We sell to machine builders through dealers, and they keep asking for a small servo motor that turns a table, a wafer chuck or a ball nut directly, with a hole right through it for a cable, hose or screw. I'd like a 200 W hollow-shaft servo motor with a flange output: 80 mm frame, 48 V, 1,500 rpm, 1.3 N m continuous and 3.9 N m for a few seconds. It carries 5 kg, with up to 150 N of thrust either way and 10 N m of tilt. It must turn smoothly at low speed. Customers will bolt it to an aluminium plate of about 250 x 250 x 6 mm, in dry, fairly clean air of up to 40 C.

It has to fit existing machines: four M5 screws on a 67 mm square, a 75 mm pilot 5 mm high, and six M4 load screws on a 42 mm circle. The hole should be at least 22 mm clear. Keep the body within 135 mm behind the mounting face, and under 3 kg without cables. Both cables leave on one side, where the outlets may reach 60 mm from the axis, and they must survive a 50 N tug. The drive takes A, B and index signals plus three Hall-type commutation signals; we want at least 5,000 counts a turn.

We'll make about 600 a year. Dealers will list it near £3,000, so it should cost us no more than £900 to build, and I don't want big tooling bills. Dealers also do the repairs. They should be able to change the bearings without touching the magnets, and fit a new encoder without phasing the motor by hand.

**Design reasoning**

**1. What the loads ask for**

1.3 N m at 1,500 rpm is 1.3 x 157 = 204 W. Peak torque is 3.9 N m. The hole takes the middle of the motor, so everything must fit between a 25 mm bore and an 80 mm square.

**2. Direct drive, not a geared motor**

A hollow gearbox would allow a smaller motor, but adds backlash, length and cost. With a 46 mm stator bore and a 40 mm stack, peak torque asks for a gap shear of 3.9 / (2π x 0.023² x 0.04) = 29 kPa, and rated torque a third of that. This is ordinary for magnets on the rotor surface, so the output flange is simply the end of the shaft.

**3. Winding for 48 V**

- Twelve teeth and eight poles give short end turns. Each tooth has 24 turns of 0.85 mm wire, with four coils in series per phase.
- At a gap field of about 0.75 T, still to be measured, the constant is 0.235 N m/A. Then 5.9 A gives 1.39 N m and 17 A gives 4.0 N m, less 0.07 N m of drag: about 1% over each target, before saturation.
- At 1,500 rpm the line voltage peaks at 0.235 x 157 x 0.816 = 30 V, which leaves room under 48 V at rated torque. Peak current adds 17 x 0.44 x 2.45 = 18 V, before inductance, so peak torque is only there at lower speed.
- Warm copper loses 3 x 5.9² x 0.44 ohm = 46 W; drag adds 11 W. In 3 s at peak, 381 W heats 164 g of copper by 18 K, from 105 C to 123 C; class F allows 155 C.

**4. Smooth turning**

Twelve teeth and eight poles cog every 15 degrees. Two magnet rows offset by half of that, 7.5 degrees, largely cancel it, for cos 15° = 0.97 of the torque. Skewed magnets would do the same but are special; here all 16 are one straight part. A moulded cage sets their pitch and offset. An aramid band brings the rotor to 45 mm and leaves a 0.5 mm gap.

**5. A rotor that dealers can take apart**

Magnets bonded to the shaft would trap the front bearing between themselves and the 54 mm output flange. So the magnets sit on a steel sleeve that slides on the shaft.

- The shaft, C45, steps down towards the rear: 35 mm bearing seat, 33.98 mm sleeve seat, 30 mm bearing seat, 28 mm tail. Everything goes on from behind.
- An M34 x 1 nut at 30 N m clamps with 30 / (0.2 x 0.034) = 4.4 kN. One sleeve face then holds 4,400 x 0.15 x 0.0185 = 12 N m by friction, three times peak torque. The 2 mm key only sets the angle, and the sleeve's collar shuts it in.

**6. Bearings for thrust and tilt**

A crossed-roller bearing would take all loads alone, but would eat too much of the £900. Two stock deep-groove bearings, 73 mm apart, see 10 / 0.073 = 137 N each from tilt.

- The front one, 35 x 55 x 10, locates the shaft. The rear one, 30 x 47 x 9, slides.
- Three nested wave washers push the shaft forward with 3 x 90 = 270 N. Under 150 N rearward, 120 N remains on the front bearing; under 150 N forward it carries 420 N along the axis. Tilt and 5 kg hung sideways at the output face, 17 mm ahead of this bearing, add 137 + 49 x 90 / 73 = 197 N across it. With the output down the axial load is 477 N; 0.56 x 197 + 1.6 x 477 = 0.87 kN, against a rating of about 10 kN, gives some 17,000 hours at 1,500 rpm. With the output facing up, load and rotor press back with another 57 N, and some 60 N still remains; each 0.1 mm of extra room for the springs takes 16 N of it, so the tolerances have to be worked out.
- The aluminium pilot ring clamps the front outer ring. It stands 0.3 mm clear of the housing, so its four M3 screws load the bearing alone.
- Non-contact seals keep the drag low.

**7. A body that carries heat to the plate**

One long housing would need a deep bore and hide the winding's connections. The body is split into front housing, stator housing, rear bracket and encoder cover.

- The stator housing is shrunk on to the 72 mm stack, 0.1 mm tight. Aluminium outgrows steel by 12e-6 x 65 x 72 = 0.056 mm at 85 C, so even the loosest fit stays about 0.015 mm tight. Hoop stress when cold is near 0.11 / 72 x 69,000 = 105 MPa, so this piece is wrought 6063-T6, not a casting.
- Four M4 screws, 65 mm long, tie bracket and stator housing to the front housing. They run beside corner scoops that leave the mounting screws reachable from behind.
- Heat leaves through the plate and body: (0.125 + 0.038 m²) x 10 W/m²K x 40 K = 65 W, against 57 W lost. That holds for a painted or anodised plate, with the case near 80 C; a bare one sheds only about 6 W/m²K, and the total falls to 45 W. Fits and parts are chosen for 85 C. Body and plate can then burn a hand, so a yellow hot-surface label sits on the rear face, above the bore, and the manual has builders put an open-mesh guard over both where hands can reach; cooling has to be tested with one on.

**8. Encoder without phasing**

A code disc with 1,728 lines gives 6,912 counts. It sits on a steel hub behind the rear bearing, 1.4 mm from its read head. A ring magnet in the hub switches three Hall latches on the encoder board, 1.3 mm from its face. Eight poles give four electrical turns to one of the shaft, so the latches sit 30 degrees apart for signals 120 degrees apart. The read head alone can't feed the cable's pairs, so a line driver outside the disc's rim sends A, B and index. The hub's first set screw bears on a shaft flat in line with the rotor key. Ring poles and disc index are set from that screw's hole, so any hub suits any rotor.

**9. Cables**

Both leave through low covers on the top, facing forward. A hexagon ferrule on each jacket lies between forks in its cover and takes pull and twist; the rubber grommet only seals. The power cores run unbroken through the bracket to a keyed plug that a finger can reach from the rear. Earth has its own screw.

**10. Processes at 600 a year**

- Front housing, rear bracket and encoder cover: sand-cast A356, then machined. Their seats need machining anyway, so die-casting tools would save little and cost much. Outer draft is 1 degree.
- Stator housing: sawn extrusion; the die gives the scoops.
- Shaft, sleeve, nut, hub and ring: turned, with the shaft's seats and the sleeve's bore ground.
- Laminations: stamped from 0.35 mm M270-35A, 114 a stack, bonded, rim ground.
- Insulators, cage and cable covers: moulded glass-filled PA6. One insulator serves both ends.
- Grommets: moulded nitrile. Gaskets: die-cut sponge.
- Bought: bearings, magnets, washers, encoder disc and chips, warning label, plugs, screws and O-rings.

**11. Assembly**

1. Bond and grind the stack, fit insulators and liners, wind, solder on the connection board and varnish.
2. Drop the stator into its housing at 150 C.
3. On the sleeve, fit cage, magnets and band; cure, then magnetise.
4. Put pilot ring, front bearing, key, sleeve and nut on the shaft; balance.
5. Put the stator unit into the front housing. Guide the rotor in from the front on a mandrel and tighten the ring.
6. Press on the rear bearing. At 47 mm it cannot pass the 46 mm stator bore, so it comes now.
7. Fit the bracket with its springs and power lead, then the tie screws.
8. Plug in the lead; fit encoder board, hub and cover.
9. Plug in the encoder lead through its window; fit both cable covers and test.

For new bearings, the rear bearing is drawn, the rotor comes out forwards, and nut, sleeve and key come off. The magnets stay on their sleeve. They would pull an unguided rotor on to the teeth, so each dealer gets a kit with the mandrel, its clamp and the nut's pin spanner; it isn't drawn yet.

**12. Check against the brief**

| Target | Verdict |
|---|---|
| 80 mm frame; 135 mm long | met: 80 mm; 120 mm |
| Outlets within 60 mm of axis, one side | met for the covers: 53.5 mm; outside them both cables are drawn in loose coils that rise past 60 mm; builders short of room must turn them off sideways at their covers, and the bends have to be tried |
| Mounting, pilot, load screws | met: four M5 holes on 67 mm; 75 x 5 mm; six M4 on 42 mm |
| 22 mm hole | met: 25 mm |
| Under 3 kg | 2.6 kg estimated; to be weighed |
| 200 W, 48 V, speed, both torques | 48 V and speed met by calculation; power and torques not shown until the gap field is measured, and a weak one needs a longer stack; peak torque only below rated speed; to be tested |
| Plate cooling at 40 C | to be tested; margin is small on a coated plate, and a bare one misses by 12 W: the buyer must be asked for a coating, or the winding must lose less |
| 5 kg, 150 N, 10 N m | bearing load met by calculation; preload under rearward thrust open until its tolerances are summed |
| Smooth at low speed | to be tested |
| 5,000 counts; drive signals | met: 6,912; the encoder board carries the chips for A, B, index and three Halls |
| 50 N tug | to be tested on the crimped ferrules |
| Bearing and encoder service | met by layout, with the mandrel from the dealers' kit, which must still be drawn; Hall timing to be tested |
| £900; no big tooling bills | not costed, which must be done before release; sand castings, stock bearings and shared parts serve both, but a lamination die, an extrusion die, patterns for three castings and six small moulds remain |

Weak spots; the last two stay open:

- The shaft ends have only labyrinths: fine for dry air, not for oil, jets or fine dust.
- The motor plug is rated 18 A against 17 A peak.
- The output face lies 1 mm below the pilot ring's face, so a wide table needs a raised boss; dealers must say whether existing tables have one; if not, the shaft must come forward.
- There is no brake; the shaft is free without power. A vertical ball nut would drop its load, so the manual allows that use only on machines with a brake of their own that holds the load when power fails; whether buyers need one in the motor has to be asked.

design.py (build123d, millimetres) builds the pieces and their assembly, and ends with product, the parts list, where each made piece names the folder of its shop programs. Its other words: bodies: what moves as one, the first standing still; joins: how the copies of a body hold; joints: a tree, each at 0 in the pose drawn; cables: drawn only; order: each copy with the way it comes from, and how far; show: about six seconds of the product at work; stands: false if it is held, hung or bolted down; mounted: what a wall, door or bench holds; in_place: wound, tied or threaded where it sits; yearly: how many are made in a year; spec: the ratings, loads, sizes and flows of such a product; drives: what moves each axis; tools: tool points with their payload; tolerances: datums, sizes and fits that matter, by piece. Part 1 of 2:

FILE: design.py
"""Hollow-shaft brushless servo motor with a flange output: 80 mm frame, 200 W, 48 V.

Round pieces are built about their own Z axis, which points from the output face to the rear; Y is up.
A name that ends in _Z is a distance behind the mounting face.
"""
import math

from build123d import *


# Ratings, on an aluminium plate 250 x 250 x 6 in air of 40 C; the case then reaches 80 C and the winding 105 C
VOLTS, RATED_RPM, RATED_NM, PEAK_NM = 48, 1500, 1.3, 3.9
RATED_A, PEAK_A = 5.9, 17  # at 0.235 N m/A with warm magnets; no seal rubs, so that bearings and iron take only 0.07 N m
THRUST_N = 150  # on the output flange, either way
CASE_CELSIUS = 85  # the most that fits and parts are chosen for

# Body
W = 80
FLANGE_T, FLANGE_R = 8, 5
MOUNT_PITCH, MOUNT_HOLE = 67, 5.5  # ISO 273 clearance for M5
SPOT_D, SPOT_Z = 10, 7.5  # seats for the mounting screws' heads
BAND_Z, BRACKET_Z, COVER_Z, END_Z = 35.5, 52.5, 91, 120  # the three seams and the rear face
SCOOP_AT, SCOOP_R, EDGE_R, BLEND_R = 28, 6.5, 3, 3.5  # corner scoops
DRAFT, POCKET_DRAFT, CAST_R = 1, 2, 2  # of the sand castings
LEAD_IN = 0.3

# Housing joints
REGISTER_D, REGISTER_PLAY = 74.6, 0.03
GLAND_DEEP, ORING_CORD = 0.8, 1
FRONT_SPIGOT_Z, REAR_SPIGOT_L = 26.5, 5.5
COVER_REGISTER_D, COVER_SPIGOT_L, COVER_PLAY, COVER_GLAND_D, COVER_LEAD_IN = 70, 6, 0.06, 72.6, 0.8
LOBE_R, TIE_ANGLE, COVER_SCREW_ANGLE = 41, 57, 33  # screws run in the lobes beside the scoops
TIE_L, TIE_HOLE, TIE_THREAD, TIE_POCKET_D, TIE_POCKET_DEEP = 65, 4.5, 10.6, 7.6, 4.5
DOWEL_D, DOWEL_L, DOWEL_HOLE, DOWEL_DEEP = 3, 24, 3.2, 4.5
COVER_SCREW_L, COVER_SCREW_SUNK, COVER_CBORE, COVER_THREAD = 30, 5, 6, 7
M3_HOLE = 3.4
PITCH = {3: 0.5, 4: 0.7}  # ISO 261 coarse
RUN_OUT = 2  # pitches of plain hole under a blind thread

# Pilot ring
RING_D, RING_H, RING_BORE = 75, 5, 54.8
RING_PCD, RING_CBORE = 63.5, 6.5
RING_SEAT_Z, RING_SCREW_L, RING_THREAD = 3, 10, 7.4  # tightened crosswise to 0.6 N m
RING_SPIGOT_D, RING_PLAY, RING_BACK_Z = 72, 0.01, 6  # a locating fit, H6/g6
RING_GAP, RING_FLOOR_Z = 0.3, 6.6  # it stands clear of the housing, so that it bears on the bearing alone
RING_LIP_D, RING_LIP_Z, RING_NOSE_D = 50.5, 4, 54.8

# Hollow shaft
OUTPUT_D, OUTPUT_Z, BORE, OUTPUT_CHAMFER = 54, -4, 25, 0.5
LOAD_PCD, LOAD_HOLES, LOAD_SCREW, LOAD_THREAD = 42, 6, 4, 8
PIN_PCD, PIN_D, PIN_DEEP, PIN_ANGLE = 44, 5, 6.5, 150  # for ISO 2338 dowels
ROTOR_ANGLE = 3.5
NECK_D, NECK_Z, SHOULDER_D, SHOULDER_Z = 49.5, 3.5, 39.5, 7.5
SLEEVE_BORE, SLEEVE_PLAY, JOURNAL_SHORT = 34, 0.02, 0.5  # the sleeve slides on, and meets the bearing clear of the journal's end
KEY_W, KEY_L, KEY_DEEP, KEY_Z, KEY_PLAY = 2, 8, 1.2, 22.5, 0.04  # DIN 6885 A; it clocks the sleeve
KEYWAY_DEEP = 1  # DIN 6885, in the sleeve's bore
RELIEF_D, RELIEF_Z, RELIEF_W, NUT_PITCH, THREAD_END_Z = 32.4, 67, 2, 1, 77  # M34 x 1
WAIST_D, REAR_WAIST_D, TAIL_D, TAIL_CHAMFER = 32.6, 29.6, 28, 0.5
FLAT_DEEP, FLAT_L = 0.4, 4  # clocks the encoder hub
NUT_D, NUT_T, NUT_FACE_D, NUT_KEY_PCD, NUT_KEY_D, NUT_KEY_DEEP = 42, 6, 40, 38, 2, 3
UNDERCUT_W, UNDERCUT_DEEP = 1, 0.2  # where a sharp-edged piece meets a turned shoulder

# Bearings
FRONT_BEARING, FRONT_BEARING_Z = (35, 55, 10), 8  # 6907
REAR_BEARING, REAR_BEARING_Z = (30, 47, 9), 81.5  # 6906
JOURNAL_OVER = 0.01  # interference in the inner rings
FRONT_JOURNAL, REAR_JOURNAL = FRONT_BEARING[0] + JOURNAL_OVER, REAR_BEARING[0] + JOURNAL_OVER
FRONT_LIP_D, FRONT_ROOM_D, FRONT_ROOM_Z = 50, 70.6, 20.5
BALLS = 13
WAVE_OD, WAVE_ID, WAVE_T, WAVE_HIGH, WAVE_FREE, WAVE_N = 46.6, 39.2, 0.6, 2.2, 3.9, 90
WAVES = 3  # nested, they push the shaft forward with 270 N: under full thrust the front bearing keeps 120 N
SHIM_OD, SHIM_ID, SHIM_T = 46.9, 37, 0.5

# Stator
STATOR_D, STATOR_BORE, STACK_Z = 72, 46, 28
SHEET_T, SHEETS = 0.35, 114
STACK_L = SHEETS * SHEET_T
TEETH, TOOTH_W, YOKE_AT, SHOE_AT, SLOT_OPENING, SLOT_R = 12, 5.6, 32, 24.4, 2.4, 0.6
TOOTH_PITCH = 360 / TEETH
FIRST_TOOTH = TOOTH_PITCH / 2
STATOR_SHRINK, STATOR_LIP_D = 0.1, 70  # the housing goes on at 150 C; at 85 C and the loosest fit it is still 0.015 tight, and holds 40 N m
SPIGOT_SWELL = 0.07  # shrinking stretches the housing's spigots by so much, and they are turned that much smaller
PEG_R, PEG_ANGLES, PEG_HOLE, PEG_D, PEG_L = 33.5, (15, 165), 1.9, 1.6, 2
LUG_R, LUG_ANGLE, LUG_NOTCH, LUG_D = 34.4, 270, 3, 2.4  # clocks the stator in its housing
LINER_T, LINER_OVER, LINER_GAP = 0.2, 1, 3.2
INSULATOR_D, INSULATOR_BORE, INSULATOR_T, CAP_T, INSULATOR_H = 68.8, 46.6, 1.4, 2, 6.8
CHEEK_T, INNER_CHEEK, OUTER_CHEEK = 1.2, (24.1, 8.6), (32.7, 10)  # middle radius and width of the cheeks that hold a coil
COIL_FROM, COIL_TO, COIL_GAP, END_TURN, WIRE_D = 24.9, 31.7, 0.5, 3.5, 0.85
LEAD_AT, LEAD_SIDE, LEAD_HOLE, LEAD_OVER = 25.4, 4.4, 1.1, 1
BOARD_T = 1.6
LINK_BOARD_D, LINK_BOARD_BORE = 67, 43.5
PHASE_TEETH = (0, 1, 2)  # the first coil of U, V and W
NTC_TOOTH, NTC_SIZE, NTC_BODY_AT, NTC_AT, NTC_PITCH, NTC_LEAD, NTC_HOLE = 1, (5, 3.6, 0.8), 28, 25.9, 2.6, 0.5, 0.8
MOTOR_SOCKET_R, MOTOR_SOCKET_ANGLE, MOTOR_POLES, MOTOR_POLE_PITCH = 29.7, 39, 5, 2  # U, V, W and the thermistor's pair
MOTOR_SOCKET_SIZE, MOTOR_PLUG_SIZE, MOTOR_PLUG_SEAT = (14.5, 5, 9), (12.5, 3, 16), 4

# Rotor
POLES, SKEW = 8, 7.5
SLEEVE_D, COLLAR_D, MAGNET_Z, SLEEVE_OVER = 38, 41, 27.5, 1  # the sleeve ends so far behind the magnets
MAGNET_L, MAGNET_T, MAGNET_EDGE, MAGNET_ARC, GLUE_LINE = 20, 3, 1, 39, 0.03
CAGE_D, CAGE_T, CAGE_PLAY = 43.6, 1, 0.1
FINGER_SIZE, FINGER_L, FINGER_IN_SLOT, FINGER_DRAFT = (2.4, 1.9), 10, 3, 0.5
ROTOR_D = 45

# Rear bracket
BRACKET_W = 79.8
BRACKET_ROOM_D, BRACKET_CAST_D, BRACKET_BOSS_D, BRACKET_WEB_Z, BRACKET_HOLE = 72.4, 70, 55, 89, 38
BRACKET_BOSS_Z, SEAT_LEAD_IN = 80, 0.5  # the seat takes the rear bearing, and so centres the bracket, before its room meets the stack
POST_R, POST_ANGLES, POST_D, POST_Z, POST_THREAD, INNER_SCREW_L = 29.5, (135, 235, 335), 7, 101.5, 7.2, 8
PASSAGE_R, PASSAGE_W, PASSAGE_ANGLES = 30, 7.2, (26, 90)  # through the web, for the motor's lead and its plug
EARTH_R, EARTH_ANGLE, EARTH_DEEP = 29.5, 208, 10
EARTH_WIRE_R, EARTH_WIRE_ANGLE, EARTH_WIRE_HOLE = 30.3, 156, 6.5  # passes the ring terminal
EARTH_SPOT, EARTH_SPOT_DEEP, EARTH_SPOT_L, EARTH_WAY = 8, 1.5, 13, 108  # a bare seat for the ring terminal, under the cast skin

# Encoder
ENCODER_BOARD_D, ENCODER_BOARD_BORE, BOARD_HOLE = 67, 32, 3.2
BOARD_NOTCH_R, BOARD_NOTCH_ANGLES = 25.5, (16, 67)  # clears the motor's lead, and lets a finger reach its plug
DISC_Z, DISC_D, DISC_BORE, DISC_T, DISC_PLAY, DISC_PILOT_L, TRACK_R = 105.5, 52, 43, 0.3, 0.02, 0.6, 23.5
POLE_RING_D, POLE_RING_BORE, POLE_RING_T, POLE_RING_PLAY = 41, 32, 2, 0.1
HUB_FLANGE_T, HUB_D, HUB_L, HUB_PLAY, SET_SCREW_AT, SET_SCREW_L = 2.7, 40, 7.2, 0.02, 4.7, 5
SET_SCREW_ANGLES = (0, 90)  # the first bears on the shaft's flat and is tightened first; both to 0.2 N m
SKIRT_BORE, SKIRT_L, LABYRINTH_GAP, LABYRINTH_END_GAP = 34, 3.6, 0.4, 0.6  # the hub's skirt runs in a groove of the cover, and touches nothing
READ_HEAD_SIZE, READ_HEAD_ANGLE = (4, 3.4, 1), 270
HALL_SIZE, HALL_R = (2.5, 3, 1.1), 18.25  # under the middle of the ring magnet's face
HALL_ANGLES = [180 + k * 240 / POLES for k in (-1, 0, 1)]  # 120 electrical degrees apart
LINE_DRIVER_SIZE, LINE_DRIVER_R, LINE_DRIVER_ANGLE = (6, 9.9, 1.75), 29.3, 180  # outside the disc's rim
SOCKET_R, SOCKET_SIZE, PLUG_SIZE, PLUG_SEAT = 27, (11.5, 5, 6.3), (9, 3, 9), 2.5  # it opens upward, under the hood's window
SOCKET_PINS, SOCKET_PITCH, SOCKET_PIN_R, SOCKET_PIN_HOLE = (6, 2), 1.25, 29.8, 0.55
PLUG_KEY, PLUG_GRIP = (4, 0.5), 0.06

# Encoder cover
COVER_EDGE_R = 1.5
COVER_ROOM_Z, COVER_CAST_D, COVER_FLOOR_Z, COVER_BOSS_D = 109.5, 67, 116, 49
FIELD_SIZE, FIELD_R, FIELD_X = (25, 46), 3, 39.1
LABEL_SIZE, LABEL_R, LABEL_T = (21, 41), 2, 0.5
WARNING_R, WARNING_CORNER_R, WARNING_T, WARNING_AT = 12.4, 1, 0.2, 24  # a triangle 20 wide on the rear face, above the bore

# Cable covers: X across, Y to the rear from the front face, Z up from the gasket
GASKET_T, GASKET_SQUEEZED, FOOT_D, FOOT_HOLE = 1.5, 1, 5.2, 5.4  # sponge; a foot round each screw sets its squeeze
COVER_WALL, MOULD_DRAFT, EAR_T, SCREW_WELL = 2, 3, 1.8, 6.2
EAR_SCREW_L, EAR_THREAD, EAR_RUN_OUT = 6, 4, 1.6  # blind, so that no hole passes the gasket; tightened to 0.25 N m
BLOCK_Z, BLOCK_SEAT, BLOCK_PLATE_T, BLOCK_H = 44.5, W / 2, 4, 12.5
BLOCK_PLAN = [(12, 0), (17.5, 3.5), (17.5, 23.5), (9.5, 31.5)]
BLOCK_HUMP, BLOCK_SCREW = ((10.5, 30.5), (7, 20)), (12.5, 16.5)  # the hump's half width and length, at its foot and top
BLOCK_ROOM, BLOCK_WINDOW = ((8.5, 29.5), (5.9, 19)), (17, 9, 24)  # the window's width, length and middle
HOOD_Z, HOOD_SEAT, HOOD_PLATE_T, HOOD_H, HOOD_TOP = 92.5, 40.2, 3.2, 11.3, 11
HOOD_PLAN = [(8, 0), (8, 4), (15, 9), (15, 17.5), (8, 22)]
HOOD_SCREW = (10.2, 13.3)
HOOD_ROOM, HOOD_WINDOW = ((6.1, 20), (5.3, 19.5)), (11, 10, 14)
HOOD_CORES, CORE_PIN = [(8.6, 7.9), (8.6, 18.4)], (2.1, 8)  # blind holes that thin its shoulders
WINDOW_R, WINDOW_DEEP, PAD_MARGIN = 2.5, 9, 0.7
GROMMET_WALL, GROMMET_EAR, GROMMET_FLANGE_T = 1, 1.2, 2  # as fitted
GROMMET_SQUEEZE, GROMMET_GRIP = 0.1, 0.2  # its wall is so much thicker outward and inward
FORK_AT, FORK_T, FORK_PLAY = 4.5, 1.4, 0.2  # two forked ribs take the cable's pull and push from its ferrule, the cheeks between them its twist
FERRULE_L, FERRULE_WALL, FERRULE_BITE, FERRULE_CORNERS = 3, 0.7, 0.3, 1.1  # it is so many times as wide over its corners as over its flats
CHEEK_PIN, CHEEK_WALL = (1.6, 6), 1.3  # a blind hole that thins each cheek
FERRULE_AT = FORK_AT + FORK_T + FORK_PLAY
FORKS_L = FERRULE_L + 2 * (FORK_PLAY + FORK_T)
JACKET_INSIDE = FORK_AT + FORKS_L + 0.5

# Cables
POWER_CABLE_D, ENCODER_CABLE_D = 8, 6
SHEATH_D, SHEATH_INSIDE, SHEATH_BEND_R, SHEATH_RISE, SHEATH_STRAIGHT = 7, 4.3, 18, 28, 16.5
TIE_STRAP, TIE_HEAD, TIE_BITE = (2.5, 1), (3.6, 5, 4.7), 0.4
POWER_PLUG, ENCODER_PLUG = (26, 60), (21, 52)  # M23 and M17, across and long
CORE_D, PAIR_D, RIBBON_T = 1.6, 1.2, 0.8

BASE = (Align.CENTER, Align.CENTER, Align.MIN)
HANGING = (Align.CENTER, Align.CENTER, Align.MAX)
CUT = Mode.SUBTRACT


def polar(radius, angle):
    return radius * math.cos(math.radians(angle)), radius * math.sin(math.radians(angle))


def slope(angle):
    return math.tan(math.radians(angle))


def circle_of(radius, count, start=0):
    return [polar(radius, start + k * 360 / count) for k in range(count)]


def on_tooth(tooth, out, side):
    """A point in the stator's plane: out along a tooth's middle, and to its side."""
    return polar(math.hypot(out, side), FIRST_TOOTH + tooth * TOOTH_PITCH + math.degrees(math.atan2(side, out)))


def both_sides(half):
    return [*half, *[(-x, y) for x, y in reversed(half)]]


MOUNT_POINTS = circle_of(MOUNT_PITCH / math.sqrt(2), 4, 45)
RING_POINTS = circle_of(RING_PCD / 2, 4)
TIE_POINTS = circle_of(LOBE_R, 4, TIE_ANGLE)
COVER_POINTS = circle_of(LOBE_R, 4, COVER_SCREW_ANGLE)
DOWEL_POINT = COVER_POINTS[0]
POST_POINTS = [polar(POST_R, angle) for angle in POST_ANGLES]
EARTH_POINT, EARTH_WIRE_POINT = polar(EARTH_R, EARTH_ANGLE), polar(EARTH_WIRE_R, EARTH_WIRE_ANGLE)
LOAD_POINTS = circle_of(LOAD_PCD / 2, LOAD_HOLES)
PIN_POINTS = circle_of(PIN_PCD / 2, 2, PIN_ANGLE)
NUT_KEY_POINTS = circle_of(NUT_KEY_PCD / 2, 4)
PEG_POINTS = [polar(PEG_R, angle) for angle in PEG_ANGLES]
LUG_POINT = polar(LUG_R, LUG_ANGLE)
LEAD_POINTS = [[on_tooth(k, LEAD_AT, side) for side in (-LEAD_SIDE, LEAD_SIDE)] for k in range(TEETH)]
NTC_POINTS = [on_tooth(NTC_TOOTH, NTC_AT, s * NTC_PITCH / 2) for s in (-1, 1)]
SOCKET_PIN_POINTS = [((column - (SOCKET_PINS[0] - 1) / 2) * SOCKET_PITCH, SOCKET_PIN_R - row * SOCKET_PITCH) for row in range(SOCKET_PINS[1]) for column in range(SOCKET_PINS[0])]
MOTOR_POLE_SIDES = [(k - (MOTOR_POLES - 1) / 2) * MOTOR_POLE_PITCH for k in range(MOTOR_POLES)]
STACK_END_Z = STACK_Z + STACK_L
STATOR_SEAT_D = STATOR_D - STATOR_SHRINK
HOUSING_SPIGOT_D = REGISTER_D - REGISTER_PLAY - SPIGOT_SWELL
LINK_BOARD_Z = STACK_END_Z + INSULATOR_H
WAVE_Z = REAR_BEARING_Z + REAR_BEARING[2]
SHIM_Z = WAVE_Z + WAVE_HIGH + (WAVES - 1) * WAVE_T
REAR_FLOOR_Z = SHIM_Z + SHIM_T
WEB_BACK_Z = COVER_Z + COVER_SPIGOT_L
EARTH_SEAT_Z = WEB_BACK_Z - EARTH_SPOT_DEEP
FRONT_GLAND_Z = FRONT_SPIGOT_Z - GLAND_DEEP
REAR_GLAND_Z = BRACKET_Z + REAR_SPIGOT_L + GLAND_DEEP
SLEEVE_Z = FRONT_BEARING_Z + FRONT_BEARING[2]
SLEEVE_SEAT_D, JOURNAL_END_Z = SLEEVE_BORE - SLEEVE_PLAY, SLEEVE_Z - JOURNAL_SHORT
COLLAR_L, ROWS_L = MAGNET_Z - SLEEVE_Z, 2 * MAGNET_L + CAGE_T
SLEEVE_L = COLLAR_L + ROWS_L + SLEEVE_OVER
NUT_Z = SLEEVE_Z + SLEEVE_L
HUB_Z, TAIL_Z = DISC_Z + DISC_T, DISC_Z + POLE_RING_T
FLAT_Z, COVER_BOSS_Z = HUB_Z + SET_SCREW_AT, HUB_Z + HUB_L + LABYRINTH_END_GAP
TAIL_HOLE, SKIRT_GROOVE = TAIL_D + 2 * LABYRINTH_GAP, (SKIRT_BORE - 2 * LABYRINTH_GAP, HUB_D + 2 * LABYRINTH_GAP)


def turned(profile):
    """Revolves a closed profile of (diameter, z) about Z."""
    with BuildSketch(Plane.XZ) as section:
        Polygon(*[(d / 2, z) for d, z in profile], align=None)
    return revolve(section.sketch, Axis.Z, mode=Mode.PRIVATE)


def mouth(d, z, inward, size=LEAD_IN):
    """Two profile points: the lead-in chamfer of a bore that opens at z; inward is +1 or -1 along Z."""
    return [(d + 2 * size, z), (d, z + inward * size)]


def tip(d, z, inward, size=LEAD_IN):
    """Two profile points: the chamfer of a shaft's end at z."""
    return [(d - 2 * size, z), (d, z + inward * size)]


def groove(d0, d1, z, wide):
    return turned([(d0, z), (d1, z), (d1, z + wide), (d0, z + wide)])


def drilled(d, deep, mouth_chamfer=0.0):
    """A blind hole down from z = 0, with the point of a 140 degree drill."""
    top = mouth(d, 0, -1, mouth_chamfer) if mouth_chamfer else [(d, 0)]
    return turned([(0, 0), *top, (d, -deep), (0, -deep - d / 2 * slope(20))])


def tapped(d, thread, run_out=RUN_OUT):
    """A blind tapped hole down from z = 0."""
    core, deep = d - PITCH[d], thread + run_out * PITCH[d]
    return turned([(0, 0), *mouth(d, 0, -1, 0.2), (d, -thread), (core, -thread), (core, -deep), (0, -deep - core / 2 * slope(20))])


def facing_front(points, z):
    """Places for holes that are drilled from the front into a face at z."""
    return [Location((x, y, z), (180, 0, 0)) for x, y in points]


def facing_rear(points, z):
    return [Location((x, y, z)) for x, y in points]


def top_plane(height, z):
    """The seat of a cable cover: X across, Y to the rear, Z up."""
    return Plane((0, height, z), x_dir=(-1, 0, 0), z_dir=(0, 1, 0))


def body_outline(width):
    """The square section with its four scoops."""
    with BuildSketch() as outline:
        Rectangle(width, width)
        with GridLocations(W, W, 2, 2):
            RectangleRounded(W - 2 * SCOOP_AT, W - 2 * SCOOP_AT, SCOOP_R, mode=CUT)
        fillet([v for v in outline.vertices() if max(abs(v.X), abs(v.Y)) > width / 2 - 0.01], EDGE_R)
    return outline.sketch


def drafted_body(width, length, ahead=0.0, behind=0.0):
    """A casting's outside, widest at z = 0, with machining stock ahead of and behind its faces."""
    with BuildPart() as body:
        extrude(body_outline(width), length + behind, taper=DRAFT)
        if ahead:
            extrude(body_outline(width), -ahead, taper=-DRAFT)
    return body.part


def seat_pad(half_width, length, height):
    """The raised seat of a cable cover, from a casting's front face."""
    with BuildPart() as pad:
        with BuildSketch():
            with Locations((0, height)):
                Rectangle(2 * half_width, 2.5, align=(Align.CENTER, Align.MAX))
        extrude(amount=length)
    return pad.part


def cable_exit(screw, window):
    """The window and two tapped holes under a cable cover, in that cover's coordinates."""
    with BuildPart() as cutter:
        with BuildSketch():
            with Locations((0, window[2])):
                RectangleRounded(*window[:2], WINDOW_R)
        extrude(amount=-WINDOW_DEEP)
        with Locations(*both_sides([screw])):
            add(tapped(3, EAR_THREAD, EAR_RUN_OUT))
    return cutter.part


# Castings and housings

def front_housing_skin(ahead=0.0, behind=0.0):
    """The front housing's outside as cast: the scoops blend into the back of the flange."""
    length = BAND_Z + behind
    with BuildPart() as scoop:
        with BuildSketch(Plane.XY.offset(FLANGE_T)):
            with Locations((W / 2, W / 2)):
                RectangleRounded(W - 2 * SCOOP_AT, W - 2 * SCOOP_AT, SCOOP_R)
        extrude(amount=length, taper=-DRAFT)
        fillet(scoop.faces().sort_by(Axis.Z)[0].edges(), BLEND_R)
    with BuildPart() as skin:
        with BuildSketch(Plane.XY.offset(-ahead)):
            more = ahead * slope(DRAFT)
            RectangleRounded(W + 2 * more, W + 2 * more, FLANGE_R + more)
        extrude(amount=ahead + length, taper=DRAFT)
        with PolarLocations(0, 4):
            add(scoop.part, mode=CUT)
        sides = [f for f in skin.faces() if f.bounding_box().min.Z < 1 < f.bounding_box().max.Z]
        rims = [e for f in sides for e in f.edges() if e.bounding_box().min.Z > FLANGE_T - 0.01 and e.center().Z < length - 0.01]
        fillet(rims, EDGE_R)
    return skin.part


def make_front_housing():
    bearing_d = FRONT_BEARING[1]
    floor = RING_FLOOR_Z
    with BuildPart() as housing:
        add(front_housing_skin())
        # Ring recess, bearing seat, room for the end turns, and the register with its O-ring gland
        add(turned([(0, 0), *mouth(RING_SPIGOT_D, 0, 1), (RING_SPIGOT_D, floor), *mouth(bearing_d, floor, 1), (bearing_d, SLEEVE_Z),
                    (FRONT_LIP_D, SLEEVE_Z), (FRONT_LIP_D, FRONT_ROOM_Z), (FRONT_ROOM_D, FRONT_ROOM_Z), (FRONT_ROOM_D, FRONT_GLAND_Z),
                    (REGISTER_D, FRONT_GLAND_Z), *mouth(REGISTER_D, BAND_Z, -1)[::-1], (0, BAND_Z)]), mode=CUT)
        with Locations(*MOUNT_POINTS):
            add(turned([(0, 0), *mouth(MOUNT_HOLE, 0, 1), (MOUNT_HOLE, SPOT_Z), (SPOT_D, SPOT_Z), (SPOT_D, BAND_Z), (0, BAND_Z)]), mode=CUT)
        with Locations(*facing_front(RING_POINTS, floor)):
            add(tapped(3, RING_THREAD), mode=CUT)
        with Locations(*facing_rear(TIE_POINTS, BAND_Z)):
            add(tapped(4, TIE_THREAD), mode=CUT)
        with Locations((*DOWEL_POINT, BAND_Z)):
            add(drilled(DOWEL_HOLE, DOWEL_DEEP, LEAD_IN), mode=CUT)
    return housing.part


def make_stator_housing():
    """The smooth band of the body; it is shrunk on to the stator, and its two spigots carry that into the castings."""
    length, front, lip = BRACKET_Z - BAND_Z, FRONT_SPIGOT_Z - BAND_Z, STACK_Z - BAND_Z
    rear, spigot, seat = length + REAR_SPIGOT_L, HOUSING_SPIGOT_D, STATOR_SEAT_D
    with BuildPart() as housing:
        extrude(body_outline(W), length)
        add(turned([(0, front), *tip(spigot, front, 1), *tip(spigot, rear, -1, 0.2)[::-1], (0, rear)]))
        add(turned([(0, front), (STATOR_LIP_D, front), (STATOR_LIP_D, lip), (seat, lip), *mouth(seat, rear, -1, 0.2)[::-1], (0, rear)]), mode=CUT)
        add(groove(STATOR_LIP_D, seat + 2 * UNDERCUT_DEEP, lip, UNDERCUT_W), mode=CUT)
        with Locations(*TIE_POINTS):
            Cylinder(TIE_HOLE / 2, length, align=BASE, mode=CUT)
        with Locations(DOWEL_POINT):
            Cylinder(DOWEL_D / 2, length, align=BASE, mode=CUT)
        with Locations((*LUG_POINT, front)):
            Cylinder(LUG_NOTCH / 2, lip - front, align=BASE, mode=CUT)
    return housing.part


def cast_pocket(outer_d, boss_d, boss_z, floor_z, start=0.0):
    """The room inside a cup-shaped casting, outer_d across at z = 0, round a boss that rises from its floor."""
    lean = 2 * slope(POCKET_DRAFT)
    with BuildSketch(Plane.XZ) as section:
        Polygon(*[(d / 2, z) for d, z in [(0, start), (outer_d - lean * start, start), (outer_d - lean * floor_z, floor_z),
                                          (boss_d + lean * (floor_z - boss_z), floor_z), (boss_d, boss_z), (0, boss_z)]], align=None)
        fillet(section.vertices().group_by(Axis.Y)[-1], CAST_R)
    return revolve(section.sketch, Axis.Z, mode=Mode.PRIVATE)


BLOCK_PAD = (BLOCK_PLAN[1][0] + PAD_MARGIN, BLOCK_Z + BLOCK_PLAN[-1][1] + PAD_MARGIN - BRACKET_Z)
HOOD_PAD = (HOOD_PLAN[2][0] + PAD_MARGIN, HOOD_Z + HOOD_PLAN[-1][1] + PAD_MARGIN - COVER_Z)


def make_rear_bracket():
    length, back, seat, floor, gland = (z - BRACKET_Z for z in (COVER_Z, WEB_BACK_Z, BRACKET_BOSS_Z, REAR_FLOOR_Z, REAR_GLAND_Z))
    bearing_d, post_top = REAR_BEARING[1], POST_Z - BRACKET_Z
    with BuildPart() as bracket:
        add(drafted_body(BRACKET_W, length))
        add(seat_pad(*BLOCK_PAD, BLOCK_SEAT))
        # The cover's spigot, and three posts for the encoder board
        add(turned([(0, length), (COVER_REGISTER_D - COVER_PLAY, length), *tip(COVER_REGISTER_D - COVER_PLAY, back, -1, COVER_LEAD_IN)[::-1], (0, back)]))
        with Locations(*facing_rear(POST_POINTS, back)):
            Cylinder(POST_D / 2, post_top - back, align=BASE)
        # Register with its O-ring gland, room for the stator, and the seat in which the rear bearing slides
        add(cast_pocket(BRACKET_CAST_D, BRACKET_BOSS_D, seat, BRACKET_WEB_Z - BRACKET_Z), mode=CUT)
        add(turned([(0, 0), *mouth(REGISTER_D, 0, 1), (REGISTER_D, gland), (BRACKET_ROOM_D, gland), (BRACKET_ROOM_D, seat),
                    *mouth(bearing_d, seat, 1, SEAT_LEAD_IN), (bearing_d, floor), (BRACKET_HOLE, floor), (BRACKET_HOLE, back), (0, back)]), mode=CUT)
        with Locations(top_plane(BLOCK_SEAT, BLOCK_Z - BRACKET_Z)):
            add(cable_exit(BLOCK_SCREW, BLOCK_WINDOW), mode=CUT)
        with Locations(*TIE_POINTS):
            Cylinder(TIE_HOLE / 2, length, align=BASE, mode=CUT)
        with Locations(*facing_front([DOWEL_POINT], 0)):
            add(drilled(DOWEL_HOLE, DOWEL_DEEP, LEAD_IN), mode=CUT)
        with Locations(*facing_rear(COVER_POINTS, length)):
            add(tapped(3, COVER_THREAD), mode=CUT)
        with Locations(*facing_rear(POST_POINTS, post_top)):
            add(tapped(3, POST_THREAD), mode=CUT)
        with BuildSketch(Plane.XY.offset(back)):
            with Locations(Location(EARTH_POINT, EARTH_WAY)):
                SlotCenterPoint((EARTH_SPOT_L / 2, 0), (0, 0), EARTH_SPOT)
        extrude(amount=-EARTH_SPOT_DEEP, mode=CUT)
        with Locations((*EARTH_POINT, back)):
            Cylinder(3 / 2, EARTH_DEEP, align=HANGING, mode=CUT)
        with Locations((*EARTH_WIRE_POINT, back)):
            Cylinder(EARTH_WIRE_HOLE / 2, back - seat, align=HANGING, mode=CUT)
        with BuildSketch(Plane.XY.offset(back)):
            first, last = PASSAGE_ANGLES
            SlotArc(Edge.make_circle(PASSAGE_R, start_angle=first, end_angle=last), PASSAGE_W)
        extrude(amount=back - seat, dir=(0, 0, -1), mode=CUT)
    return bracket.part


def encoder_cover_skin(ahead=0.0):
    with BuildPart() as skin:
        add(drafted_body(W, END_Z - COVER_Z, ahead))
        fillet(skin.faces().sort_by(Axis.Z)[-1].edges(), COVER_EDGE_R)
    return skin.part


def label_plane():
    """The floor of the label's field on the cover's side: X along the body, Z outward."""
    return Plane((-FIELD_X, 0, (END_Z - COVER_Z) / 2), x_dir=(0, 0, 1), z_dir=(-1, 0, 0))


def make_encoder_cover():
    length, room, boss = (z - COVER_Z for z in (END_Z, COVER_ROOM_Z, COVER_BOSS_Z))
    with BuildPart() as cover:
        add(encoder_cover_skin())
        add(seat_pad(*HOOD_PAD, HOOD_SEAT))
        # O-ring gland, register, room for the encoder, and the labyrinth round the shaft's tail and the hub's skirt
        add(cast_pocket(COVER_CAST_D, COVER_BOSS_D, boss, COVER_FLOOR_Z - COVER_Z), mode=CUT)
        add(turned([(0, 0), (COVER_GLAND_D, 0), (COVER_GLAND_D, GLAND_DEEP), (COVER_REGISTER_D, GLAND_DEEP), (COVER_REGISTER_D, room), (0, room)]), mode=CUT)
        add(turned([(0, boss), *mouth(TAIL_HOLE, boss, 1), (TAIL_HOLE, length), (0, length)]), mode=CUT)
        add(groove(*SKIRT_GROOVE, boss, SKIRT_L), mode=CUT)
        with Locations(top_plane(HOOD_SEAT, HOOD_Z - COVER_Z)):
            add(cable_exit(HOOD_SCREW, HOOD_WINDOW), mode=CUT)
        with Locations(*TIE_POINTS):  # pockets for the tie screws' heads
            Cylinder(TIE_POCKET_D / 2, TIE_POCKET_DEEP, align=BASE, mode=CUT)
        with Locations(*facing_rear(COVER_POINTS, length)):
            CounterBoreHole(M3_HOLE / 2, COVER_CBORE / 2, COVER_SCREW_SUNK)
        with BuildSketch(label_plane()):
            RectangleRounded(*FIELD_SIZE, FIELD_R)
        extrude(amount=1, mode=CUT)
    return cover.part


def make_rating_label():
    with BuildPart() as label:
        with BuildSketch():
            RectangleRounded(*LABEL_SIZE, LABEL_R)
        extrude(amount=LABEL_T)
    return label.part


def make_warning_label():
    with BuildPart() as label:
        with BuildSketch() as sign:
            Polygon(*circle_of(WARNING_R, 3, 90), align=None)
            fillet(sign.vertices(), WARNING_CORNER_R)
        extrude(amount=WARNING_T)
    return label.part


# Turned pieces

RING_OUTSIDE = [*tip(RING_D, -RING_H, 1), (RING_D, -RING_GAP), (RING_SPIGOT_D - RING_PLAY, -RING_GAP), *tip(RING_SPIGOT_D - RING_PLAY, RING_BACK_Z, -1)[::-1],
                (RING_NOSE_D, RING_BACK_Z), *tip(RING_NOSE_D, FRONT_BEARING_Z, -1)[::-1]]
RING_INSIDE = [*mouth(RING_BORE, -RING_H, 1, 0.2), (RING_BORE, RING_LIP_Z), (RING_LIP_D, RING_LIP_Z), (RING_LIP_D, FRONT_BEARING_Z)]


def make_pilot_ring():
    """Centres the motor in its machine; its nose clamps the front bearing's outer ring."""
    with BuildPart() as ring:
        add(turned([*RING_OUTSIDE, *RING_INSIDE[::-1]]))
        with Locations(*facing_front(RING_POINTS, -RING_H)):
            CounterBoreHole(M3_HOLE / 2, RING_CBORE / 2, RING_H + RING_SEAT_Z)
    return ring.part


SHAFT_OUTSIDE = [
    *tip(OUTPUT_D, OUTPUT_Z, 1), (OUTPUT_D, NECK_Z), (NECK_D, NECK_Z), (NECK_D, SHOULDER_Z), (SHOULDER_D, SHOULDER_Z), (SHOULDER_D, FRONT_BEARING_Z),
    (FRONT_JOURNAL, FRONT_BEARING_Z), (FRONT_JOURNAL, JOURNAL_END_Z - 1),
    (SLEEVE_SEAT_D, JOURNAL_END_Z), (SLEEVE_SEAT_D, THREAD_END_Z), (WAIST_D, THREAD_END_Z + 1), (WAIST_D, REAR_BEARING_Z),
    (REAR_JOURNAL, REAR_BEARING_Z), (REAR_JOURNAL, WAVE_Z), (REAR_WAIST_D, WAVE_Z + 1), (REAR_WAIST_D, TAIL_Z),
    (TAIL_D, TAIL_Z), *tip(TAIL_D, END_Z, -1, TAIL_CHAMFER)[::-1]]
SHAFT_INSIDE = [*mouth(BORE, OUTPUT_Z, 1, OUTPUT_CHAMFER), *mouth(BORE, END_Z, -1, 0.2)[::-1]]


def side_plane(radius, z):
    """A plane on the +X side of a round piece: its X runs along the axis, its Z outward."""
    return Plane((radius, 0, z), x_dir=(0, 0, 1), z_dir=(1, 0, 0))


KEY_PLANE = side_plane(SLEEVE_SEAT_D / 2 - KEY_DEEP, KEY_Z)


def make_hollow_shaft():
    with BuildPart() as shaft:
        add(turned([*SHAFT_OUTSIDE, *SHAFT_INSIDE[::-1]]))
        add(groove(RELIEF_D, SHOULDER_D, RELIEF_Z, RELIEF_W), mode=CUT)  # relief of the lock nut's thread
        with BuildSketch(KEY_PLANE):
            SlotOverall(KEY_L, KEY_W)
        extrude(amount=KEY_W, mode=CUT)
        with BuildSketch(side_plane(TAIL_D / 2, FLAT_Z)):  # in line with the key
            Rectangle(FLAT_L, TAIL_D)
        extrude(amount=-FLAT_DEEP, mode=CUT)
        with Locations(*facing_front(LOAD_POINTS, OUTPUT_Z)):
            add(tapped(LOAD_SCREW, LOAD_THREAD), mode=CUT)
        with Locations(*facing_front(PIN_POINTS, OUTPUT_Z)):
            add(drilled(PIN_D, PIN_DEEP, 0.2), mode=CUT)
    return shaft.part


NUT_OUTSIDE = [(NUT_FACE_D, 0), (NUT_D, 1), *tip(NUT_D, NUT_T, -1)[::-1]]


def make_lock_nut():  # at 30 N m, with thread lock, it clamps the sleeve and through that the front bearing's inner ring
    with BuildPart() as nut:
        add(turned([*NUT_OUTSIDE, (SLEEVE_BORE, NUT_T), (SLEEVE_BORE, 0)]))
        with Locations(*facing_rear(NUT_KEY_POINTS, NUT_T)):  # for a pin spanner
            add(drilled(NUT_KEY_D, NUT_KEY_DEEP), mode=CUT)
    return nut.part


SLEEVE_OUTSIDE = [(SHOULDER_D, 0), (COLLAR_D, 1), (COLLAR_D, COLLAR_L), (SLEEVE_D, COLLAR_L), *tip(SLEEVE_D, SLEEVE_L, -1)[::-1]]
SLEEVE_INSIDE = [*mouth(SLEEVE_BORE, 0, 1), (SLEEVE_BORE, SLEEVE_L)]
KEYWAY_W, KEYWAY_R, KEYWAY_L = KEY_W + KEY_PLAY, SLEEVE_BORE / 2 + KEYWAY_DEEP, COLLAR_L - FINGER_IN_SLOT


def make_rotor_sleeve():  # the magnets' back iron; with the nut off it slides from the shaft, magnets and all, and frees the front bearing
    with BuildPart() as sleeve:
        add(turned([*SLEEVE_OUTSIDE, *SLEEVE_INSIDE[::-1]]))
        add(groove(SLEEVE_D - 2 * UNDERCUT_DEEP, COLLAR_D, COLLAR_L, UNDERCUT_W), mode=CUT)
        with BuildSketch(side_plane(0, KEYWAY_L + FINGER_IN_SLOT / 2)):  # the slot for the cage's long finger
            SlotCenterToCenter(FINGER_IN_SLOT, KEYWAY_W)
        extrude(amount=COLLAR_D, mode=CUT)
        with BuildSketch():  # the keyway runs out into that slot; the collar over it keeps the key in
            Rectangle(KEYWAY_R, KEYWAY_W, align=(Align.MIN, Align.CENTER))
        extrude(amount=KEYWAY_L, mode=CUT)
    return sleeve.part


HUB_RECESS = TAIL_Z - HUB_Z
HUB_OUTSIDE = [*tip(DISC_BORE - DISC_PLAY, -DISC_PILOT_L, 1, 0.2), (DISC_BORE - DISC_PLAY, 0), (DISC_D, 0), (DISC_D, HUB_FLANGE_T), (HUB_D, HUB_FLANGE_T),
               *tip(HUB_D, HUB_L + SKIRT_L, -1)[::-1]]
HUB_INSIDE = [(POLE_RING_D + POLE_RING_PLAY, -DISC_PILOT_L), (POLE_RING_D + POLE_RING_PLAY, HUB_RECESS), *mouth(TAIL_D + HUB_PLAY, HUB_RECESS, 1), (TAIL_D + HUB_PLAY, HUB_L),
              (SKIRT_BORE, HUB_L), *mouth(SKIRT_BORE, HUB_L + SKIRT_L, -1)[::-1]]
SET_SCREW_PLACES = [Plane((0, 0, SET_SCREW_AT), z_dir=(*polar(1, angle), 0)).location for angle in SET_SCREW_ANGLES]


def make_encoder_hub():  # steel, so that it grows with the shaft; its pilot centres the code disc
    with BuildPart() as hub:
        add(turned([*HUB_OUTSIDE, *HUB_INSIDE[::-1]]))
        with Locations(*SET_SCREW_PLACES):
            Cylinder(3 / 2, HUB_D, align=BASE, mode=CUT)
    return hub.part


# Stator

def slot_corners():
    """One side of a slot that lies along X: the corners at the shoe, at the tooth's root and in the middle of the yoke."""
    half = math.radians(TOOTH_PITCH / 2)
    side = lambda out: (out * math.cos(half) + TOOTH_W / 2 * math.sin(half), out * math.sin(half) - TOOTH_W / 2 * math.cos(half))
    return [side((SHOE_AT - TOOTH_W / 2 * math.sin(half)) / math.cos(half)), side(YOKE_AT), (YOKE_AT / math.cos(half), 0)]


def slot_outline():
    shoe, root, middle = slot_corners()
    with BuildSketch() as slot:
        Polygon((shoe[0], -shoe[1]), (root[0], -root[1]), middle, root, shoe, align=None)
        fillet(slot.vertices(), SLOT_R)
    return slot.sketch


def toothed_ring(outer_d, bore):
    with BuildSketch() as ring:
        Circle(outer_d / 2)
        Circle(bore / 2, mode=CUT)
        with PolarLocations(0, TEETH):
            add(slot_outline(), mode=CUT)
        with PolarLocations(SHOE_AT - 1, TEETH):
            Rectangle(3, SLOT_OPENING, mode=CUT)
    return ring.sketch


def make_stator_lamination():
    with BuildPart() as sheet:
        extrude(toothed_ring(STATOR_D, STATOR_BORE), SHEET_T)
        with Locations(*PEG_POINTS):
            Hole(PEG_HOLE / 2)
    return sheet.part


def make_slot_liner():
    with BuildPart() as liner:
        with BuildSketch():
            add(slot_outline())
            offset(slot_outline(), -LINER_T, mode=CUT)
            with Locations((SHOE_AT, 0)):
                Rectangle(1, LINER_GAP, mode=CUT)
        extrude(amount=STACK_L + 2 * LINER_OVER)
    return liner.part


def make_end_insulator():
    """A plate like the lamination, with a rounded cap and two cheeks on each tooth."""
    with BuildPart() as tooth:
        with BuildSketch(Plane.YZ.offset(INNER_CHEEK[0] + CHEEK_T / 2 - 0.1)) as cap:
            with Locations((0, INSULATOR_T)):
                Rectangle(TOOTH_W, CAP_T - INSULATOR_T, align=(Align.CENTER, Align.MIN))
            fillet(cap.vertices().group_by(Axis.Y)[-1], SLOT_R - 0.1)
        extrude(amount=OUTER_CHEEK[0] - INNER_CHEEK[0] - CHEEK_T + 0.2)
        with BuildSketch(Plane.XY.offset(INSULATOR_T)):
            for out, wide in (INNER_CHEEK, OUTER_CHEEK):
                with Locations((out, 0)):
                    Rectangle(CHEEK_T, wide)
        extrude(amount=INSULATOR_H - INSULATOR_T, taper=1)
    with BuildPart() as insulator:
        extrude(toothed_ring(INSULATOR_D, INSULATOR_BORE), INSULATOR_T)
        with PolarLocations(0, TEETH, FIRST_TOOTH):
            add(tooth.part)
        with Locations(*PEG_POINTS):
            Cylinder(PEG_D / 2, PEG_L, align=HANGING)
        with BuildSketch():
            with Locations(LUG_POINT):
                Circle(LUG_D / 2)
            Circle(INSULATOR_D / 2 - 1, mode=CUT)
        extrude(amount=INSULATOR_T)
    return insulator.part


def make_coil():
    """24 turns round the tooth that lies along X, with its two ends standing up to the connection board."""
    window = STACK_L + 2 * CAP_T
    with BuildPart() as coil:
        for out in (COIL_FROM, COIL_TO):
            half = out * slope(TOOTH_PITCH / 2) - COIL_GAP / 2
            with BuildSketch(Plane.YZ.offset(out)):
                with Locations((0, STACK_L / 2)):
                    RectangleRounded(2 * half, window + 2 * END_TURN, half - TOOTH_W / 2)
        loft(ruled=True)
        with BuildSketch(Plane.YZ):
            with Locations((0, STACK_L / 2)):
                RectangleRounded(TOOTH_W + 2 * LINER_T, window, SLOT_R)
        extrude(amount=YOKE_AT, mode=CUT)
        with Locations(*[(LEAD_AT, side, STACK_L + CAP_T) for side in (-LEAD_SIDE, LEAD_SIDE)]):
            Cylinder(WIRE_D / 2, INSULATOR_H - CAP_T + BOARD_T + LEAD_OVER, align=BASE)
    return coil.part


def make_winding_thermistor():
    with BuildPart() as thermistor:
        with Locations((NTC_BODY_AT, 0)):
            Box(*NTC_SIZE, align=BASE)
        with Locations(*[(NTC_AT, s * NTC_PITCH / 2) for s in (-1, 1)]):
            Cylinder(NTC_LEAD / 2, INSULATOR_H - CAP_T - END_TURN + BOARD_T + LEAD_OVER, align=BASE)
    return thermistor.part


def make_connection_board():
    with BuildPart() as board:
        with BuildSketch():
            Circle(LINK_BOARD_D / 2)
            Circle(LINK_BOARD_BORE / 2, mode=CUT)
            for points, d in ((sum(LEAD_POINTS, []), LEAD_HOLE), (NTC_POINTS, NTC_HOLE)):
                with Locations(*points):
                    Circle(d / 2, mode=CUT)
        extrude(amount=BOARD_T)
    return board.part


# Rotor and encoder

def plain_ring(outer_d, bore, length):
    with BuildPart() as ring:
        Cylinder(outer_d / 2, length, align=BASE)
        Hole(bore / 2)
    return ring.part


def make_rotor_magnet():
    inner, half = SLEEVE_D / 2 + GLUE_LINE, MAGNET_ARC / 2
    edge = SLEEVE_D / 2 + MAGNET_EDGE
    with BuildPart() as magnet:
        with BuildSketch():
            with BuildLine():
                ThreePointArc(polar(inner, -half), polar(inner, 0), polar(inner, half))
                Line(polar(inner, half), polar(edge, half))
                ThreePointArc(polar(edge, half), polar(SLEEVE_D / 2 + MAGNET_T, 0), polar(edge, -half))
                Line(polar(edge, -half), polar(inner, -half))
            make_face()
        extrude(amount=MAGNET_L, dir=(0, 0, 1))
    return magnet.part


def make_magnet_cage():
    """A ring between the two rows, whose fingers set the magnets' pitch and skew; the long one reaches the sleeve's slot."""
    bore = SLEEVE_D + CAGE_PLAY
    out = (bore + FINGER_SIZE[0]) / 2
    with BuildPart() as cage:
        add(plain_ring(CAGE_D, bore, CAGE_T))
        with BuildSketch(Plane.XY.offset(CAGE_T)):
            with PolarLocations(out, POLES, SKEW):
                Rectangle(*FINGER_SIZE)
        extrude(amount=FINGER_L, taper=FINGER_DRAFT)
        for k in range(POLES):
            with BuildSketch():
                with PolarLocations(out, 1, k * 360 / POLES):
                    Rectangle(*FINGER_SIZE)
            extrude(amount=-(FINGER_L if k else MAGNET_L + FINGER_IN_SLOT), taper=FINGER_DRAFT)
    return cage.part


def make_magnet_band():
    return plain_ring(ROTOR_D, SLEEVE_D + 2 * MAGNET_T, ROWS_L)


def make_encoder_disc():
    return plain_ring(DISC_D, DISC_BORE, DISC_T)


def make_commutation_magnet():
    with BuildPart() as magnet:
        add(plain_ring(POLE_RING_D, POLE_RING_BORE, POLE_RING_T))
        chamfer(magnet.faces().sort_by(Axis.Z)[-1].edges(), LEAD_IN)
    return magnet.part


def encoder_board_outline():
    first, last = BOARD_NOTCH_ANGLES
    with BuildSketch() as outline:
        Circle(ENCODER_BOARD_D / 2)
        Polygon((0, 0), *[polar(W, angle) for angle in (first, (first + last) / 2, last)], align=None, mode=CUT)
        Circle(BOARD_NOTCH_R)
        fillet([v for v in outline.vertices() if abs(v.Y) > 0.1], 1)
        Circle(ENCODER_BOARD_BORE / 2, mode=CUT)
    return outline.sketch


def make_encoder_board():
    with BuildPart() as board:
        extrude(encoder_board_outline(), BOARD_T)
        with Locations(*POST_POINTS):
            Hole(BOARD_HOLE / 2)
        with Locations(*SOCKET_PIN_POINTS):
            Hole(SOCKET_PIN_HOLE / 2)
    return board.part


def make_encoder_read_head():
    with BuildPart() as chip:
        Box(*READ_HEAD_SIZE, align=BASE)
    return chip.part


def make_hall_latch():
    with BuildPart() as chip:
        Box(*HALL_SIZE, align=BASE)
    return chip.part


def make_line_driver():
    with BuildPart() as chip:
        Box(*LINE_DRIVER_SIZE, align=BASE)
    return chip.part


def lead_plug(size, less=0.0):
    """A lead's plug, which goes in along -Z."""
    long, wide, high = size
    with BuildPart() as plug:
        Box(long - less, wide - less, high, align=BASE)
        with Locations((0, wide / 2)):  # the latch, which keys it
            Box(PLUG_KEY[0], 2 * PLUG_KEY[1], high, align=BASE)
    return plug.part


def lead_socket(size, plug_size, seat):
    with BuildPart() as socket:
        Box(*size, align=BASE)
        with Locations((0, 0, seat)):
            add(lead_plug(plug_size, PLUG_GRIP), mode=CUT)
    return socket.part


def make_encoder_socket():
    return lead_socket(SOCKET_SIZE, PLUG_SIZE, PLUG_SEAT)


def make_encoder_lead_plug():
    return lead_plug(PLUG_SIZE)


def make_motor_socket():
    return lead_socket(MOTOR_SOCKET_SIZE, MOTOR_PLUG_SIZE, MOTOR_PLUG_SEAT)


def make_motor_lead_plug():
    return lead_plug(MOTOR_PLUG_SIZE)


# Cable covers

def arch(radius, high, draft):
    """A round head, its middle so high above y = 0, on two legs that spread by the draft."""
    with BuildSketch() as opening:
        with Locations((0, high)):
            Circle(radius)
        with Locations((0, -high)):
            Rectangle(4 * radius, 2 * high, mode=CUT)
        Polygon(*both_sides([(radius + high * slope(draft), 0), (radius, high)]), align=None)
    return opening.sketch


def cable_mouth(cable_d, more=0.0):
    """The opening for a grommet."""
    r = cable_d / 2 + GROMMET_WALL
    return arch(r + more, r, MOULD_DRAFT)


def wedge(foot, top, front, z0, z1, lean):
    """A roof shape between two rectangles (half width, rear end); its front leans back by the draft."""
    with BuildPart() as shape:
        for (half, rear), z, start in ((foot, z0, front), (top, z1, front + lean * (z1 - z0))):
            with BuildSketch(Plane.XY.offset(z)):
                Polygon(*both_sides([(half, start), (half, rear)]), align=None)
        loft(ruled=True)
    return shape.part


def screw_well():
    top = EAR_T + BLOCK_H
    return turned([(0, 0), (M3_HOLE, 0), (M3_HOLE, EAR_T), (SCREW_WELL, EAR_T), (SCREW_WELL + 2 * BLOCK_H * slope(1), top), (0, top)])


def ferrule_flats(cable_d):
    return cable_d + 2 * (FERRULE_WALL - FERRULE_BITE)

def cable_cover(skin, room, sleeved_d, cable_d, screw):
    """Hollows a cable cover round its forks and the ferrule's pocket, and adds its mouth, two screw wells and the feet under them."""
    high, middle, pocket = sleeved_d / 2 + GROMMET_WALL, FORK_AT + FORKS_L / 2, ferrule_flats(cable_d) + FORK_PLAY
    roof, (pin_d, pin_deep) = 2 * high + GROMMET_SQUEEZE, CHEEK_PIN
    with BuildPart() as hollow:
        add(wedge(*room, COVER_WALL, 0, roof, slope(MOULD_DRAFT)))
        with BuildSketch():
            with Locations((0, middle)):
                Rectangle(W, FORKS_L)
        extrude(amount=BLOCK_H, taper=-1, mode=CUT)
        extrude(Plane.XZ.offset(1 - FORK_AT) * arch((cable_d + FORK_PLAY) / 2, high, 1), -FORKS_L - 2)
        with BuildSketch():
            with Locations((0, middle)):
                Rectangle(pocket, FORKS_L - 2 * FORK_T)
        extrude(amount=roof, taper=0.5)
    with BuildPart() as cover:
        add(skin)
        add(hollow.part, mode=CUT)
        with Locations(*both_sides([((pocket + pin_d) / 2 + CHEEK_WALL, middle)])):
            Cone(pin_d / 2, pin_d / 2 - pin_deep * slope(1), pin_deep, align=BASE, mode=CUT)
        extrude(Plane.XZ * cable_mouth(sleeved_d), -COVER_WALL - 1, mode=CUT)
        with Locations(*both_sides([screw])):
            add(screw_well(), mode=CUT)
            add(turned([(M3_HOLE, 0), (FOOT_D, 0), (FOOT_D - 0.1, -GASKET_SQUEEZED), (M3_HOLE, -GASKET_SQUEEZED)]))
    return cover.part


def block_skin():
    lean = slope(MOULD_DRAFT)
    with BuildPart() as skin:
        with BuildSketch():
            Polygon(*both_sides(BLOCK_PLAN), align=None)
        extrude(amount=BLOCK_PLATE_T, taper=MOULD_DRAFT)
        add(wedge(*BLOCK_HUMP, lean * BLOCK_PLATE_T, BLOCK_PLATE_T, BLOCK_H, lean))
        fillet(skin.faces().sort_by(Axis.Z)[-1].edges().sort_by(Axis.Y)[1:], 2.5)
    return skin.part


def make_power_cable_block():
    return cable_cover(block_skin(), BLOCK_ROOM, POWER_CABLE_D, POWER_CABLE_D, BLOCK_SCREW)


def hood_skin():
    wide = HOOD_PLAN[2][0]
    with BuildPart() as skin:
        with BuildSketch():
            Polygon(*both_sides(HOOD_PLAN), align=None)
        extrude(amount=HOOD_H, taper=MOULD_DRAFT)
        with BuildSketch(Plane.XZ):  # the sloping shoulders
            Polygon(*both_sides([(wide, 0), (wide, HOOD_PLATE_T), (HOOD_TOP, HOOD_H)]), align=None)
        extrude(amount=-HOOD_PLAN[-1][1], mode=Mode.INTERSECT)
        fillet(skin.faces().sort_by(Axis.Z)[-1].edges(), 0.8)
    return skin.part


def make_encoder_cable_hood():
    d, deep = CORE_PIN
    with BuildPart() as hood:
        add(cable_cover(hood_skin(), HOOD_ROOM, SHEATH_D, ENCODER_CABLE_D, HOOD_SCREW))
        with Locations(*both_sides(HOOD_CORES)):
            Cone(d / 2, d / 2 - deep * slope(1), deep, align=BASE, mode=CUT)
    return hood.part


def gasket(plan, screw, window):
    with BuildPart() as sheet:
        with BuildSketch():
            Polygon(*both_sides(plan), align=None)
            with Locations((0, window[2])):
                RectangleRounded(*window[:2], WINDOW_R, mode=CUT)
            with Locations(*both_sides([screw])):
                Circle(FOOT_HOLE / 2, mode=CUT)
        extrude(amount=GASKET_T)
    return sheet.part


def make_block_gasket():
    return gasket(BLOCK_PLAN, BLOCK_SCREW, BLOCK_WINDOW)


def make_hood_gasket():
    return gasket(HOOD_PLAN, HOOD_SCREW, HOOD_WINDOW)


GROMMET_L = COVER_WALL + 0.3 + GROMMET_FLANGE_T


def grommet(cable_d):
    """Stretched on to the cable and squeezed by its cover; two ears behind the wall keep it in. Z runs outward along the cable"""
    r = cable_d / 2 + GROMMET_WALL
    with BuildPart() as plug:
        extrude(cable_mouth(cable_d, GROMMET_SQUEEZE), GROMMET_L)
        Box(2 * (r + GROMMET_EAR), r, GROMMET_FLANGE_T, align=(Align.CENTER, Align.MIN, Align.MIN))
        with Locations((0, r)):
            Hole(cable_d / 2 - GROMMET_GRIP)
    return plug.part


def make_power_grommet():
    return grommet(POWER_CABLE_D)


def make_encoder_grommet():
    return grommet(SHEATH_D)


def ferrule(cable_d):
    """Drawn as it is crimped into the cable's jacket: a hexagon with a flat toward each side"""
    flats = ferrule_flats(cable_d)
    with BuildPart() as crimped:
        with BuildSketch():
            RegularPolygon(flats / 2, 6, major_radius=False, rotation=30)
            Circle(FERRULE_CORNERS * flats / 2, mode=Mode.INTERSECT)
            Circle(cable_d / 2 - FERRULE_BITE, mode=CUT)
        extrude(amount=FERRULE_L)
    return crimped.part


def sheath_path():
    """From inside the hood forward and upward, in the plane YZ; the hood's mouth is the origin."""
    with BuildLine() as path:
        Line((SHEATH_INSIDE, 0), (0, 0))
        bend = JernArc((0, 0), (-1, 0), SHEATH_BEND_R, -SHEATH_RISE)
        PolarLine(bend @ 1, SHEATH_STRAIGHT, 180 - SHEATH_RISE)
    return Plane.YZ * path.wire()


def make_cable_sheath():
    with BuildPart() as sheath:
        with BuildSketch(Plane.XZ.offset(-SHEATH_INSIDE)):
            Circle(SHEATH_D / 2)
            Circle(ENCODER_CABLE_D / 2, mode=CUT)
        sweep(path=sheath_path())
    return sheath.part


# Standard parts

def cap_screw(d, length):  # ISO 4762
    head, key = {3: (5.5, 2.5), 4: (7, 3)}[d]
    with BuildPart() as screw:
        add(turned([(0, -length), *tip(d, -length, 1, 0.12 * d), (d, 0), (head, 0), *tip(head, d, -1, 0.08 * d)[::-1], (0, d)]))
        with BuildSketch(Plane.XY.offset(d)):
            RegularPolygon(key / 2, 6, major_radius=False)
        extrude(amount=-0.55 * d, mode=CUT)
    return screw.part


def pan_screw(length):  # ISO 7045 M3
    with BuildPart() as screw:
        add(turned([(0, -length), *tip(3, -length, 1, 0.36), (3, 0), (5.6, 0), (5.6, 2.4), (0, 2.4)]))
        fillet(screw.faces().sort_by(Axis.Z)[-1].edges(), 1.3)
        with Locations((0, 0, 2.4)):
            with PolarLocations(0, 2, angular_range=180):
                Box(3, 0.7, 1.4, align=HANGING, mode=CUT)
    return screw.part


def make_set_screw():  # ISO 4026 M3
    with BuildPart() as screw:
        add(turned([(0, -SET_SCREW_L), *tip(3, -SET_SCREW_L, 1, 0.36), (3, 0), (0, 0)]))
        with BuildSketch():
            RegularPolygon(0.75, 6, major_radius=False)
        extrude(amount=-1.6, mode=CUT)
    return screw.part


def make_dowel_pin():  # ISO 2338
    with BuildPart() as pin:
        add(turned([(0, 0), *tip(DOWEL_D, 0, 1), *tip(DOWEL_D, DOWEL_L, -1)[::-1], (0, DOWEL_L)]))
    return pin.part


def o_ring(bore):
    with BuildPart() as ring:
        Torus((bore + ORING_CORD) / 2, ORING_CORD / 2)
    return ring.part


def bearing_ring(size, outer):
    """One ring of a deep-groove ball bearing with its raceway; the outer one carries the two seals."""
    bore, od, wide = size
    middle, ball = (bore + od) / 4, 0.26 * (od - bore)
    inside, outside = (middle + 0.33 * ball, od / 2) if outer else (bore / 2, middle - 0.33 * ball)
    with BuildPart() as ring:
        with BuildSketch(Plane.XZ) as section:
            with Locations((inside, 0)):
                Rectangle(outside - inside, wide, align=(Align.MIN, Align.MIN))
            chamfer(section.vertices().group_by(Axis.X)[-1 if outer else 0], 0.5)
            with Locations((middle, wide / 2)):
                Circle(ball / 2, mode=CUT)
            if outer:
                with Locations((middle + 0.05, 0.7), (middle + 0.05, wide - 0.7)):
                    Rectangle(0.66 * ball, 0.6)
        revolve(axis=Axis.Z)
    return ring.part


def bearing_balls(size, count):
    bore, od, wide = size
    middle, ball = (bore + od) / 4, 0.26 * (od - bore)
    with BuildPart() as balls:
        add(groove(2 * middle - 0.3 * ball, 2 * middle + 0.3 * ball, wide / 2 + 0.2 * ball, 0.35 * ball))  # the cage
        with Locations((0, 0, wide / 2)):
            with PolarLocations(middle, count):
                Sphere(ball / 2 - 0.02)
    return balls.part
